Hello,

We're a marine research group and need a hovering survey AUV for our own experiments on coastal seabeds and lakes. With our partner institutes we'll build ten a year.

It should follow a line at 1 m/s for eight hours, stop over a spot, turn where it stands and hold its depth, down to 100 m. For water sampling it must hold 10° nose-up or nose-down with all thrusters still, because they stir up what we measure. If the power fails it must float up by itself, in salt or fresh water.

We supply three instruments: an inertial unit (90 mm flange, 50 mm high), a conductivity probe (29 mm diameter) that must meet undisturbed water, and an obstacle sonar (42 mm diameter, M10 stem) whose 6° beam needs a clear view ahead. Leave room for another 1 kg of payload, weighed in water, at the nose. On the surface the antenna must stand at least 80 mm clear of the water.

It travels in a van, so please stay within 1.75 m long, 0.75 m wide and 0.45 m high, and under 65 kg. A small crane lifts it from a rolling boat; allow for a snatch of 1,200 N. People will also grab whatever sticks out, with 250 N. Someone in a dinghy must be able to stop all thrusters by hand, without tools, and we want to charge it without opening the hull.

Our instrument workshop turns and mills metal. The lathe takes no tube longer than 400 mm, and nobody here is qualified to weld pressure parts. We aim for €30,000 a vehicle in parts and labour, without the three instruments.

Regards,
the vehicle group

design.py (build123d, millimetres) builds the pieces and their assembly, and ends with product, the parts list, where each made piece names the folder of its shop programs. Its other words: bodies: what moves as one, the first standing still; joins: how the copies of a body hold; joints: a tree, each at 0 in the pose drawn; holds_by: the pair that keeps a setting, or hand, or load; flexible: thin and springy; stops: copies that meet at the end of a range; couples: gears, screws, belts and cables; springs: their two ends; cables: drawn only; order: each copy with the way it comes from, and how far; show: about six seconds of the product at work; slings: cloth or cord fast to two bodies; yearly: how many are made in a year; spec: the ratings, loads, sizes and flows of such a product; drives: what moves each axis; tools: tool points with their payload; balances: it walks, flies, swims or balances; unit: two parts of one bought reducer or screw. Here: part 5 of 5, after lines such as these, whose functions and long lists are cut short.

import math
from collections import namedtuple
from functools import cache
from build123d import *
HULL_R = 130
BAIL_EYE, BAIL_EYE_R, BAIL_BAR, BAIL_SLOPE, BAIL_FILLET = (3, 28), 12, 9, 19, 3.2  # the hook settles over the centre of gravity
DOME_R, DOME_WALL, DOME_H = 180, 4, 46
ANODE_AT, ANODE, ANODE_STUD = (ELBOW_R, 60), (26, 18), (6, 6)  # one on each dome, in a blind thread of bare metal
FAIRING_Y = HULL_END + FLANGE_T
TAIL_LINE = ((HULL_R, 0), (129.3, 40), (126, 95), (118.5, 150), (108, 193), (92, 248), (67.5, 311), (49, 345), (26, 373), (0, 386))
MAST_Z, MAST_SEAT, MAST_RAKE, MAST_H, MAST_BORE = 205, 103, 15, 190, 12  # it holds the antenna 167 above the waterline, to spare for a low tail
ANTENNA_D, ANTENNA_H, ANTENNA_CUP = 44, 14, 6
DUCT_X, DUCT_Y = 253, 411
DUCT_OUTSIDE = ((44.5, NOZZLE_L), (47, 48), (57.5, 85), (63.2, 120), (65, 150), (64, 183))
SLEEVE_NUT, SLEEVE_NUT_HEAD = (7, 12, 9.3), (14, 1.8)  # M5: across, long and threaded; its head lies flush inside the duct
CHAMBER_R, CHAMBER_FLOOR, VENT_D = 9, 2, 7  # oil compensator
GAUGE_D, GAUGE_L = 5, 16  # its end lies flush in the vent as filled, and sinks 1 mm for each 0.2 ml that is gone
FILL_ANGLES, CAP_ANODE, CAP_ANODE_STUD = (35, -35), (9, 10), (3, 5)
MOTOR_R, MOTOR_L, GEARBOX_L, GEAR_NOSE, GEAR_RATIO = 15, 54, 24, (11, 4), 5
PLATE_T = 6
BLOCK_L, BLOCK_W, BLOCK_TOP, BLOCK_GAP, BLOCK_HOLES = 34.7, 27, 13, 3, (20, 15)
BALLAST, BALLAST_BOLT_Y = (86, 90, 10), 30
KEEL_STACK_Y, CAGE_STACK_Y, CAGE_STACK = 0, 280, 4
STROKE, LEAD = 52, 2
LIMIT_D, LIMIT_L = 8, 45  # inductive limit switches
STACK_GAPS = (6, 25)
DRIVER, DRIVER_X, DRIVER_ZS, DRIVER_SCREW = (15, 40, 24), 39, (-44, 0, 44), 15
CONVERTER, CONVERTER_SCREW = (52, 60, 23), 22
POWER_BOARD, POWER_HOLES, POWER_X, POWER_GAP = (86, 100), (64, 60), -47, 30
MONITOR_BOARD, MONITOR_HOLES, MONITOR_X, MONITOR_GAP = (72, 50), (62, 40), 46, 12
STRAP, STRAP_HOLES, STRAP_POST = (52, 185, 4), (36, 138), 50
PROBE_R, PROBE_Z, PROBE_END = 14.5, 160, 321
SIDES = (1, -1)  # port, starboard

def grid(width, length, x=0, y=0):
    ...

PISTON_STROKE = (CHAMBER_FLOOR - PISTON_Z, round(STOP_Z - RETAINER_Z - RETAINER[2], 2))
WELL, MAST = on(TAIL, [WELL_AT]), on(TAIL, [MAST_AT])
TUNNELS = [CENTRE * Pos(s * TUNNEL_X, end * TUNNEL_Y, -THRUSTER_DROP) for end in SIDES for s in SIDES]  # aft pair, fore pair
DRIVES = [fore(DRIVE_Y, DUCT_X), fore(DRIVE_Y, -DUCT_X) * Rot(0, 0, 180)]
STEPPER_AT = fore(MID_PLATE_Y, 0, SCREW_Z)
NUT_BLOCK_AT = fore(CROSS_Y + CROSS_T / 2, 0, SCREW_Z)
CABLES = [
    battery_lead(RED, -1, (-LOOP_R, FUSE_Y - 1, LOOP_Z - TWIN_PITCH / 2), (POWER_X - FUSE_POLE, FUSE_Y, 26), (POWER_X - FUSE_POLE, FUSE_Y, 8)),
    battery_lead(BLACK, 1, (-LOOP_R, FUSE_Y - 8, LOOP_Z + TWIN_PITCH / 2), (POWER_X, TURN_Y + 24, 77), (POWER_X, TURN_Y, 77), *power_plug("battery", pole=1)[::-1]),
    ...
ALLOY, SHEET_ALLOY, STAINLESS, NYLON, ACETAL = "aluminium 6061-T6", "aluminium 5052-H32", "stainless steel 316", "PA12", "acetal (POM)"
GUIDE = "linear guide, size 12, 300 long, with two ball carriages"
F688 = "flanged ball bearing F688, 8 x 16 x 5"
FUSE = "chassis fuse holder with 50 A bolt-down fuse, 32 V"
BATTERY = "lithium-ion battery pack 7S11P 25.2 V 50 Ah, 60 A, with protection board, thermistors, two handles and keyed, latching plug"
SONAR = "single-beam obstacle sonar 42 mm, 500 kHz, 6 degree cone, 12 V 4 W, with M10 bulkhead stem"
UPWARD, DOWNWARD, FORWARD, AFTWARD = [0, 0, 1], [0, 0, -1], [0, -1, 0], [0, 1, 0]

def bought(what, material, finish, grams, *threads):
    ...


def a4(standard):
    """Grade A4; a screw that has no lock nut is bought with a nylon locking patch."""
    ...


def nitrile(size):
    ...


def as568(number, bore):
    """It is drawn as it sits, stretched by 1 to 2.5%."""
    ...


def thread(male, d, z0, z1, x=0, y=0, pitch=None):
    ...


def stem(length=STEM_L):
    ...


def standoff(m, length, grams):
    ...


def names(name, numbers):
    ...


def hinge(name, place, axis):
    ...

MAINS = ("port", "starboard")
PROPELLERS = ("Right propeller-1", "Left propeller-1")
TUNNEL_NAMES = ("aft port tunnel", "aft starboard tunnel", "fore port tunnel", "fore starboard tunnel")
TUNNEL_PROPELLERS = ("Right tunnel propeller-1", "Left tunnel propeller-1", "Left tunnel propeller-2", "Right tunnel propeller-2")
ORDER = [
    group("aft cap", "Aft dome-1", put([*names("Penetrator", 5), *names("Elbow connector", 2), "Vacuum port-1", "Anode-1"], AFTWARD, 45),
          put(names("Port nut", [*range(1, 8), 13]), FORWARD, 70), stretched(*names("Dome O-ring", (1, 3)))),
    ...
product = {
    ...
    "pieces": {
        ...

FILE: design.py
        "Rail block": bought(GUIDE, "bearing steel", "ground steel", 34, *(thread(False, 3, BLOCK_TOP, BLOCK_TOP - 3.5, *p) for p in grid(*BLOCK_HOLES))),
        "Main bearing inner": {"bought": "BEARING 698"}, "Main bearing outer": {"bought": "BEARING 698"},
        "Thrust bearing inner": bought(F688, "bearing steel", "steel", 1.3), "Thrust bearing outer": bought(F688, "bearing steel", "steel", 3),
        "Tunnel bush": bought("flanged plain bush 3 x 4.5 x 5, flange 7.5, plastic, for use under water", "PPS, filled with carbon and PTFE", "dark grey plastic", 0.1),
        "Shaft seal": bought("rotary shaft seal 8 x 16 x 4, type A, nbr, with stainless garter spring", "rubber", "black rubber", 1.2),
        "Circlip": {**bought("shaft circlip DIN 471 8 x 0.8, groove 7.6 x 0.9", "spring steel", "blackened spring steel", 0.24), "flexible": True},
        "Diaphragm": bought("rolling diaphragm, bore 18, piston 15, height 14, nbr on polyester fabric", "rubber NBR", "black rubber", 0.6),
        "Gauge rod": bought("round standoff M3 x 16, female-female, 5 across, A4", STAINLESS, "stainless steel", 1.7, thread(False, 3, 0, GAUGE_L)),
        "Diaphragm washer": bought("large washer ISO7093 M3, 9 x 0.8, A4", STAINLESS, "stainless steel", 0.35),
        "Diaphragm screw": bought("self-sealing button head socket screw M3 x 8 with O-ring", STAINLESS, "stainless steel", 0.6, thread(True, 3, 0, -8)),
        "Hull O-ring": as568(272, 240.89), "Dome O-ring": as568(270, 228.19), "Ring O-ring": as568(269, 221.84),
        "Drive O-ring": nitrile("31.5x1.5"), "Cap O-ring": nitrile("29.5x1.5"),
        "Cable potting": bought("two-part polyurethane potting resin for cable joints", "polyurethane", "black plastic", 0.3),
        "Short edging": bought("rubber edging for 6 mm plate, cut to 67 mm", "rubber EPDM", "black rubber", 1.1), "Long edging": bought("rubber edging for 6 mm plate, cut to 226 mm", "rubber EPDM", "black rubber", 3.6),
        "Aft buffer": bought("rubber bump stop 15 x 15 with M4 stud", "rubber", "black rubber", 5, thread(True, 4, 0, -PLATE_T)), "Fore buffer": {"bought": "FOOT 10x4"},

        "Battery pack": bought(BATTERY, "lithium-ion cells", "#96938c plastic", 6400), "Battery plug": bought(BATTERY, "pa6", "black plastic", 15),
        "Motor driver": bought("reversible sensorless brushless motor driver 36 V 20 A with adjustable current limit, potted", "aluminium", "aluminium", 35, *(thread(False, 3, 0, 6, 0, k * DRIVER_SCREW) for k in SIDES)),
        "Converter": bought("dc-dc converter 18-36 V to 5 V 6 A and 12 V 3 A, potted", "aluminium", "aluminium", 160, *(thread(False, 3, 0, 6, 0, k * CONVERTER_SCREW) for k in SIDES)),
        "Capacitor": bought("chassis-mount capacitor 680 uF 50 V", "aluminium", "aluminium", 9, thread(False, 3, 0, 6)),
        "Computer": bought("stackable single-board computer 5 V 8 W with serial ports, satellite receiver and radio", "FR4", "#3f742c plastic", 95),
        "Terminal strip": bought("push-in terminal strip, top entry, with bridging combs, 10 poles of 4 wires, 4 mm2, 32 A", "pa6", "black plastic", 39),
        "Fuse holder": bought(FUSE, "pa6", "#008302 plastic", 25), "Main fuse": bought(FUSE, "pa6", "red plastic", 5),
        "Limit switch": bought("inductive proximity sensor M8 x 45, 2 mm on all metals, NPN, 10-30 V", "stainless steel", "stainless steel", 12, thread(True, LIMIT_D, 0, LIMIT_L, pitch=1)),
        "Leak probe": bought("leak sensor probe, sponge type", "pa6", "white plastic", 1),
        "Inertial unit": bought("fibre-optic inertial and heading sensor 90 mm, 12 V 5 W", "aluminium", "#8e9595 paint", 650),
        "Sonar": bought(SONAR, "aluminium", "#3e3e3e paint", 360, stem()), "Sonar collar": bought(SONAR, "aluminium", "aluminium", 50),
        "Probe": bought("conductivity and temperature sensor probe 29 mm, 12 V, with wet plug", "acetal", "#b9c3c5 plastic", 170),
        "Depth sensor": bought("depth sensor 30 bar, M10 bulkhead with face O-ring", STAINLESS, "stainless steel", 30, stem(DOME_WALL + 8)),
        "Vacuum port": bought("vacuum test port with sealing cap and 0.5 bar relief valve, M10 bulkhead with face O-ring", STAINLESS, "dark grey steel", 45, stem(DOME_WALL + 8)),
        "Penetrator": bought("potted cable penetrator M10 with face O-ring", STAINLESS, "dark grey steel", 37, stem()),
        "Elbow connector": bought("right-angle wet connector, 3 poles 15 A, field-wired plug, M10 bulkhead with face O-ring", STAINLESS, "#444444 plastic", 59, stem()),
        "Tunnel plug": bought("in-line wet connector, plug and socket, 3 poles 5 A", "rubber CR", "black rubber", 7),
        "Charging port": bought("wet charging connector, 2 poles 10 A, with dummy plug and a lead with a wet plug, M10 bulkhead", STAINLESS, "#444444 plastic", 60, stem()),
        "Anode": bought("zinc button anode 26 x 18 with M6 stud", "zinc", "zinc", 64, thread(True, ANODE_STUD[0], 0, -ANODE_STUD[1])),
        "Drive anode": bought("zinc button anode 9 x 10 with M3 stud", "zinc", "zinc", 4.5, thread(True, CAP_ANODE_STUD[0], 0, -CAP_ANODE_STUD[1])),
        "Antenna": bought("potted satellite and radio antenna puck 44 mm, with wet plug", "epoxy", "black plastic", 40),
        "Magnetic switch": bought("potted reed switch 100 V 1 A, with a steel keeper under the potting and a wet plug", "mild steel, potted", "black plastic", 14),
        "Key magnet": bought("epoxy-coated neodymium disc magnet 12 x 10", "neodymium, epoxy-coated", "black plastic", 8.5),
        "Filler screw": bought("self-sealing countersunk socket screw M3 x 8 with O-ring", STAINLESS, "stainless steel", 0.5, thread(True, 3, -1.9, -8)),

        "Joint screw": a4("ISO10642 M4x8"), "Flange screw": a4("ISO10642 M4x12"), "Skirt screw": a4("ISO10642 M4x16"), "Cone screw": a4("ISO10642 M4x14"), "Port nut": a4("ISO4035 M10"),
        "Probe screw": a4("ISO4026 M6x20"), "Bracket screw": a4("ISO4762 M4x20"), "Tunnel screw": a4("TAPPING 2.9x13"), "Tunnel shaft": a4("ISO2338 3x26"),

        "Foot screw": a4("ISO10642 M5x12"), "Strip screw": a4("ISO4762 M4x20"), "Root screw": a4("ISO10642 M5x20"), "Long duct bolt": a4("ISO4762 M5x25"), "Short duct bolt": a4("ISO4762 M5x20"),
        "Duct washer": a4("ISO7089 M5"), "Duct nut": bought("sleeve nut M5 x 12, flat head 14, hexagon socket 4, A4", STAINLESS, "stainless steel", 4.2, thread(False, 5, -SLEEVE_NUT[1], SLEEVE_NUT[2] - SLEEVE_NUT[1])),
        "Spider screw": a4("ISO10642 M4x16"), "Clamp screw": a4("ISO4762 M2x6"), "Gearbox screw": a4("ISO10642 M2x16"), "Drive pin": a4("ISO2338 3x16"),
        "Propeller washer": a4("ISO7089 M6"), "Propeller nut": a4("ISO7040 M6"), "Ring screw": a4("ISO10642 M4x25"), "Chassis screw": a4("ISO4762 M4x16"), "Bearer screw": a4("ISO10642 M4x16"),
        "Aft rod screw": a4("ISO4762 M5x16"), "Fore rod screw": a4("ISO10642 M5x16"), "Rail screw": a4("ISO4762 M3x10"), "Keel screw": a4("ISO10642 M4x20"),
        "Keel bolt": a4("ISO10642 M6x30"), "Cage bolt": a4(f"ISO10642 M6x{20 + CAGE_STACK * BALLAST[2]}"), "Ballast nut": a4("ISO7040 M6"), "Stepper screw": a4("ISO10642 M3x10"), "Trim screw": a4("ISO4762 M3x8"),
        "Collar screw": a4("ISO4026 M3x3"), "Block screw": a4("ISO7380 M3x14"), "Crosspiece bolt": a4("ISO10642 M4x50"), "Crosspiece screw": a4("ISO10642 M3x18"), "Lid screw": a4("ISO7380 M3x6"),
        "Saddle screw": a4("ISO4762 M3x30"), "Arm screw": a4("TAPPING 2.9x16"), "Trunk screw": a4("ISO4762 M3x16"),
        "Limit nut": a4("ISO4035 M8x1"), "Cage screw": a4("TAPPING 2.9x16"), "Board screw": a4("ISO4762 M3x6"), "Module screw": a4("ISO4762 M3x10"),
        "Seat dowel": a4("ISO2338 4x10"), "Strap screw": a4("ISO7380 M4x10"), "Clocking dowel": a4("ISO2338 4x28"), "Bail screw": a4("ISO4762 M5x16"), "Mast screw": a4("ISO10642 M4x25"),
        "Trim bolt": a4("ISO4017 M8x80"), "Trim nut": a4("ISO7040 M8"), "Thrust washer": a4("ISO7089 M3"), "Drive cap screw": a4("ISO10642 M3x6"), "Runner screw": a4("ISO10642 M3x10"),
        "Fairing insert": {"bought": "INSERT M4x6"}, "Cage insert": {"bought": "INSERT M3x6"}, "Trunk insert": {"bought": "INSERT M3x6"},
        "Low standoff": standoff(3, STACK_GAPS[0], 1.4), "Stack standoff": standoff(3, STACK_GAPS[1], 5.5), "Power standoff": standoff(3, POWER_GAP, 6.6),
        "Monitor standoff": standoff(3, MONITOR_GAP, 2.7), "Strap post": standoff(4, STRAP_POST, 17),
    },
    "bodies": {
        "frame": ["Mid hull-1"],
        **{f"{side} propeller": [PROPELLERS[k - 1], *(f"{piece}-{k}" for piece in ("Gearbox output", "Propeller shaft", "Circlip", "Drive pin", "Propeller washer", "Propeller nut")),
                                 *names("Main bearing inner", (2 * k - 1, 2 * k))] for k, side in enumerate(MAINS, 1)},
        **{f"{side} rotor": [f"Main rotor-{k}"] for k, side in enumerate(MAINS, 1)},
        **{f"{side} compensator": [f"{piece}-{k}" for piece in ("Compensator piston", "Gauge rod", "Diaphragm washer", "Diaphragm screw")] for k, side in enumerate(MAINS, 1)},
        **{name: [TUNNEL_PROPELLERS[k - 1], f"Tunnel rotor-{k}", f"Tunnel shaft-{k}", *names("Thrust washer", (2 * k - 1, 2 * k))] for k, name in enumerate(TUNNEL_NAMES, 1)},
        "lead screw": ["Lead screw-1", *names("Thrust collar", 2), *names("Collar screw", 4), *names("Thrust bearing inner", 2)],
        "trim": ["Battery box-1", "Battery lid-1", "Battery pack-1", "Battery plug-1", "Carriage deck-1", "Crosspiece-1", "Nut block-1", "Lead nut-1", "Floor pad-1", "Lid pad-1", *names("Wall pad", 4), *names("Rail block", 4),
                 *names("Block screw", 16), *names("Crosspiece bolt", 2), *names("Crosspiece screw", 2), *names("Lid screw", 4), *names("Trim screw", range(5, 9)),
                 "Lead saddle-1", "Lead cap-1", *names("Saddle screw", 2)],
    },
    "joins": [
        *([f"Fairing insert-{k}", host, "press"] for host, numbers in (("Tail cone-1", (1, 2, 3, 4)), ("Aft fairing-1", (5, 6)), ("Nose-1", range(7, 15))) for k in numbers),
        *([f"Trunk insert-{k}", f"Loom trunk-{(k + 2) // 3}", "press"] for k in range(1, 7)), *([c, "Card cage-1", "press"] for c in names("Cage insert", 4)),
        ["Tail tip-1", "Tail cone-1", "glue"], ["Antenna-1", "Antenna mast-1", "glue"], ["Magnetic switch-1", "Aft fairing-1", "glue"],
        ["Key magnet-1", "Magnetic switch-1", "magnet"], ["Key magnet-1", "Key grip-1", "glue"], ["Trim bolt-1", "Aft fairing-1", "glue"], ["Trim bolt-2", "Fore fairing-1", "glue"],
        ["Clocking dowel-1", "Aft hull-1", "press"], ["Clocking dowel-2", "Fore hull-1", "press"],
        *([f"Tunnel bush-{k}", f"Tunnel spider-{k}", "press"] for k in range(1, 9)), *([f"Tunnel plug-{k}", "Aft fairing-1" if k < 3 else "Fore fairing-1", "press"] for k in (1, 2, 3, 4)),
        *(join for k, propeller in enumerate(TUNNEL_PROPELLERS, 1) for join in (
            [f"Tunnel rotor-{k}", propeller, "glue"], [f"Tunnel shaft-{k}", propeller, "glue"], *([c, propeller, "glue"] for c in names("Thrust washer", (2 * k - 1, 2 * k))))),
        *(join for k in (1, 2) for join in (*([c, f"Drive head-{k}", "press"] for c in names("Shaft seal", (2 * k - 1, 2 * k))), [f"Circlip-{k}", f"Propeller shaft-{k}", "snap"], [f"Drive pin-{k}", f"Propeller shaft-{k}", "press"],
                                              [f"Cable potting-{k}", f"Drive cap-{k}", "glue"])),
        ["Floor pad-1", "Battery box-1", "glue"], ["Lid pad-1", "Battery lid-1", "glue"], *([c, "Battery box-1", "glue"] for c in names("Wall pad", 4)),
        *([c, "Fore plate-1", "glue"] for c in names("Fore buffer", 2)), ["Leak probe-1", "Fore hull-1", "glue"], ["Leak probe-2", "Aft plate-1", "glue"], ["Leak probe-3", "Fore plate-1", "glue"],
        ["Instrument seat-1", "Fore hull-1", "glue"], *([c, "Instrument seat-1", "press"] for c in names("Seat dowel", 3)), ["Strap pad-1", "Instrument strap-1", "glue"],
    ],
    "joints": [
        *(hinge(f"{side} {part}", place, FORWARD) for side, place in zip(MAINS, DRIVES) for part in ("propeller", "rotor")),
        *(hinge(name, place, UPWARD) for name, place in zip(TUNNEL_NAMES, TUNNELS)),
        hinge("lead screw", STEPPER_AT, FORWARD),
        {"name": "trim", "type": "slide", "on": "frame", "moves": "trim", "at": list(NUT_BLOCK_AT.position), "axis": AFTWARD, "range": [0, STROKE]},
        *({**hinge(f"{side} compensator", place, FORWARD), "type": "slide", "range": list(PISTON_STROKE), "holds_by": "load"} for side, place in zip(MAINS, DRIVES)),
    ],
    "stops": [
        {"joint": "trim", "at": 0, "between": ["Carriage deck-1", "Fore buffer-1"]}, {"joint": "trim", "at": STROKE, "between": ["Carriage deck-1", "Aft buffer-1"]},
        *({"joint": f"{side} compensator", "at": end, "between": [f"{piece}-{k}" for piece in pair]} for k, side in enumerate(MAINS, 1)
          for end, pair in zip(PISTON_STROKE, (("Compensator piston", "Drive cap"), ("Diaphragm washer", "Diaphragm clamp")))),
    ],
    "slings": [[f"Diaphragm-{k}", "frame", f"{side} compensator"] for k, side in enumerate(MAINS, 1)],  # rubbered fabric, fast to the cap and to the piston
    "springs": [{"copy": f"Compensator spring-{k}", "from": ["frame", list((place * Pos(0, 0, CHAMBER_FLOOR)).position)], "to": [f"{side} compensator", list((place * Pos(0, 0, GAUGE_L)).position)]}
                for k, (side, place) in enumerate(zip(MAINS, DRIVES), 1)],
    "couples": [
        *({"follows": f"{side} rotor", "drive": f"{side} propeller", "ratio": GEAR_RATIO, "between": [f"Main rotor-{k}", f"Gearbox output-{k}"], "unit": True} for k, side in enumerate(MAINS, 1)),
        {"follows": "lead screw", "drive": "trim", "ratio": 360 / LEAD, "between": ["Lead screw-1", "Lead nut-1"], "unit": True},
    ],
    "drives": [
        *({"joint": f"{side} propeller", "by": [f"Main motor-{k}", f"Main rotor-{k}"], "rated": 0.6, "peak": 0.75, "speed": 1500 * 6} for k, side in enumerate(MAINS, 1)),
        *({"joint": name, "by": [f"Tunnel stator-{k}", f"Tunnel rotor-{k}"], "rated": 0.15, "peak": 0.2, "speed": 4000 * 6} for k, name in enumerate(TUNNEL_NAMES, 1)),
        {"joint": "trim", "by": ["Stepper-1", "Lead screw-1"], "rated": 150, "peak": 190, "speed": 8},
    ],
    "tools": [{"on": "Probe bracket-1", "at": [0, -FAIRING_Y - PROBE_END, HULL_R], "payload_kg": 1}],
    "balances": True,
    "cables": CABLES,
    "order": ORDER,
    "show": [
        {"move": dict(zip(TUNNEL_NAMES, (-720, 720, 720, -720))), "seconds": 1.5, "steady": True},
        {"move": {"trim": STROKE, "port propeller": 720, "starboard propeller": -720}, "seconds": 2, "steady": True},
        {"move": {"port propeller": 1440, "starboard propeller": 0}, "seconds": 1.2, "steady": True},
        {"move": {"trim": 0, **dict.fromkeys(TUNNEL_NAMES, 0)}, "seconds": 1.5, "steady": True},
    ],
    "spec": {
        "size": [2 * (DUCT_X + DUCT_OUTSIDE[-2][0]), 2 * FAIRING_Y + TAIL_LINE[-1][1] + PROBE_END, round((MAST[0] * Pos(ANTENNA_D / 2, 0, MAST_H + ANTENNA_H)).position.Z)],
        "grams": 55400,  # the 54.7 litres of sea water that it displaces, less about 1%
        "volts": 25.2, "watts": 730, "ip": 68,
        "loads": [*({"on": f"Drive head-{k}", "newtons": 60, "way": FORWARD} for k in (1, 2)), {"on": "Duct-1", "newtons": 250, "way": UPWARD},  # thrust; a hand that lifts
                  {"on": "Lifting bail-1", "newtons": 1200, "way": UPWARD, "at": [0, BAIL_EYE[0], 2 * HULL_R + BAIL_EYE[1] + BAIL_EYE_R]}],  # a crane's snatch, twice the wet weight
    },
}
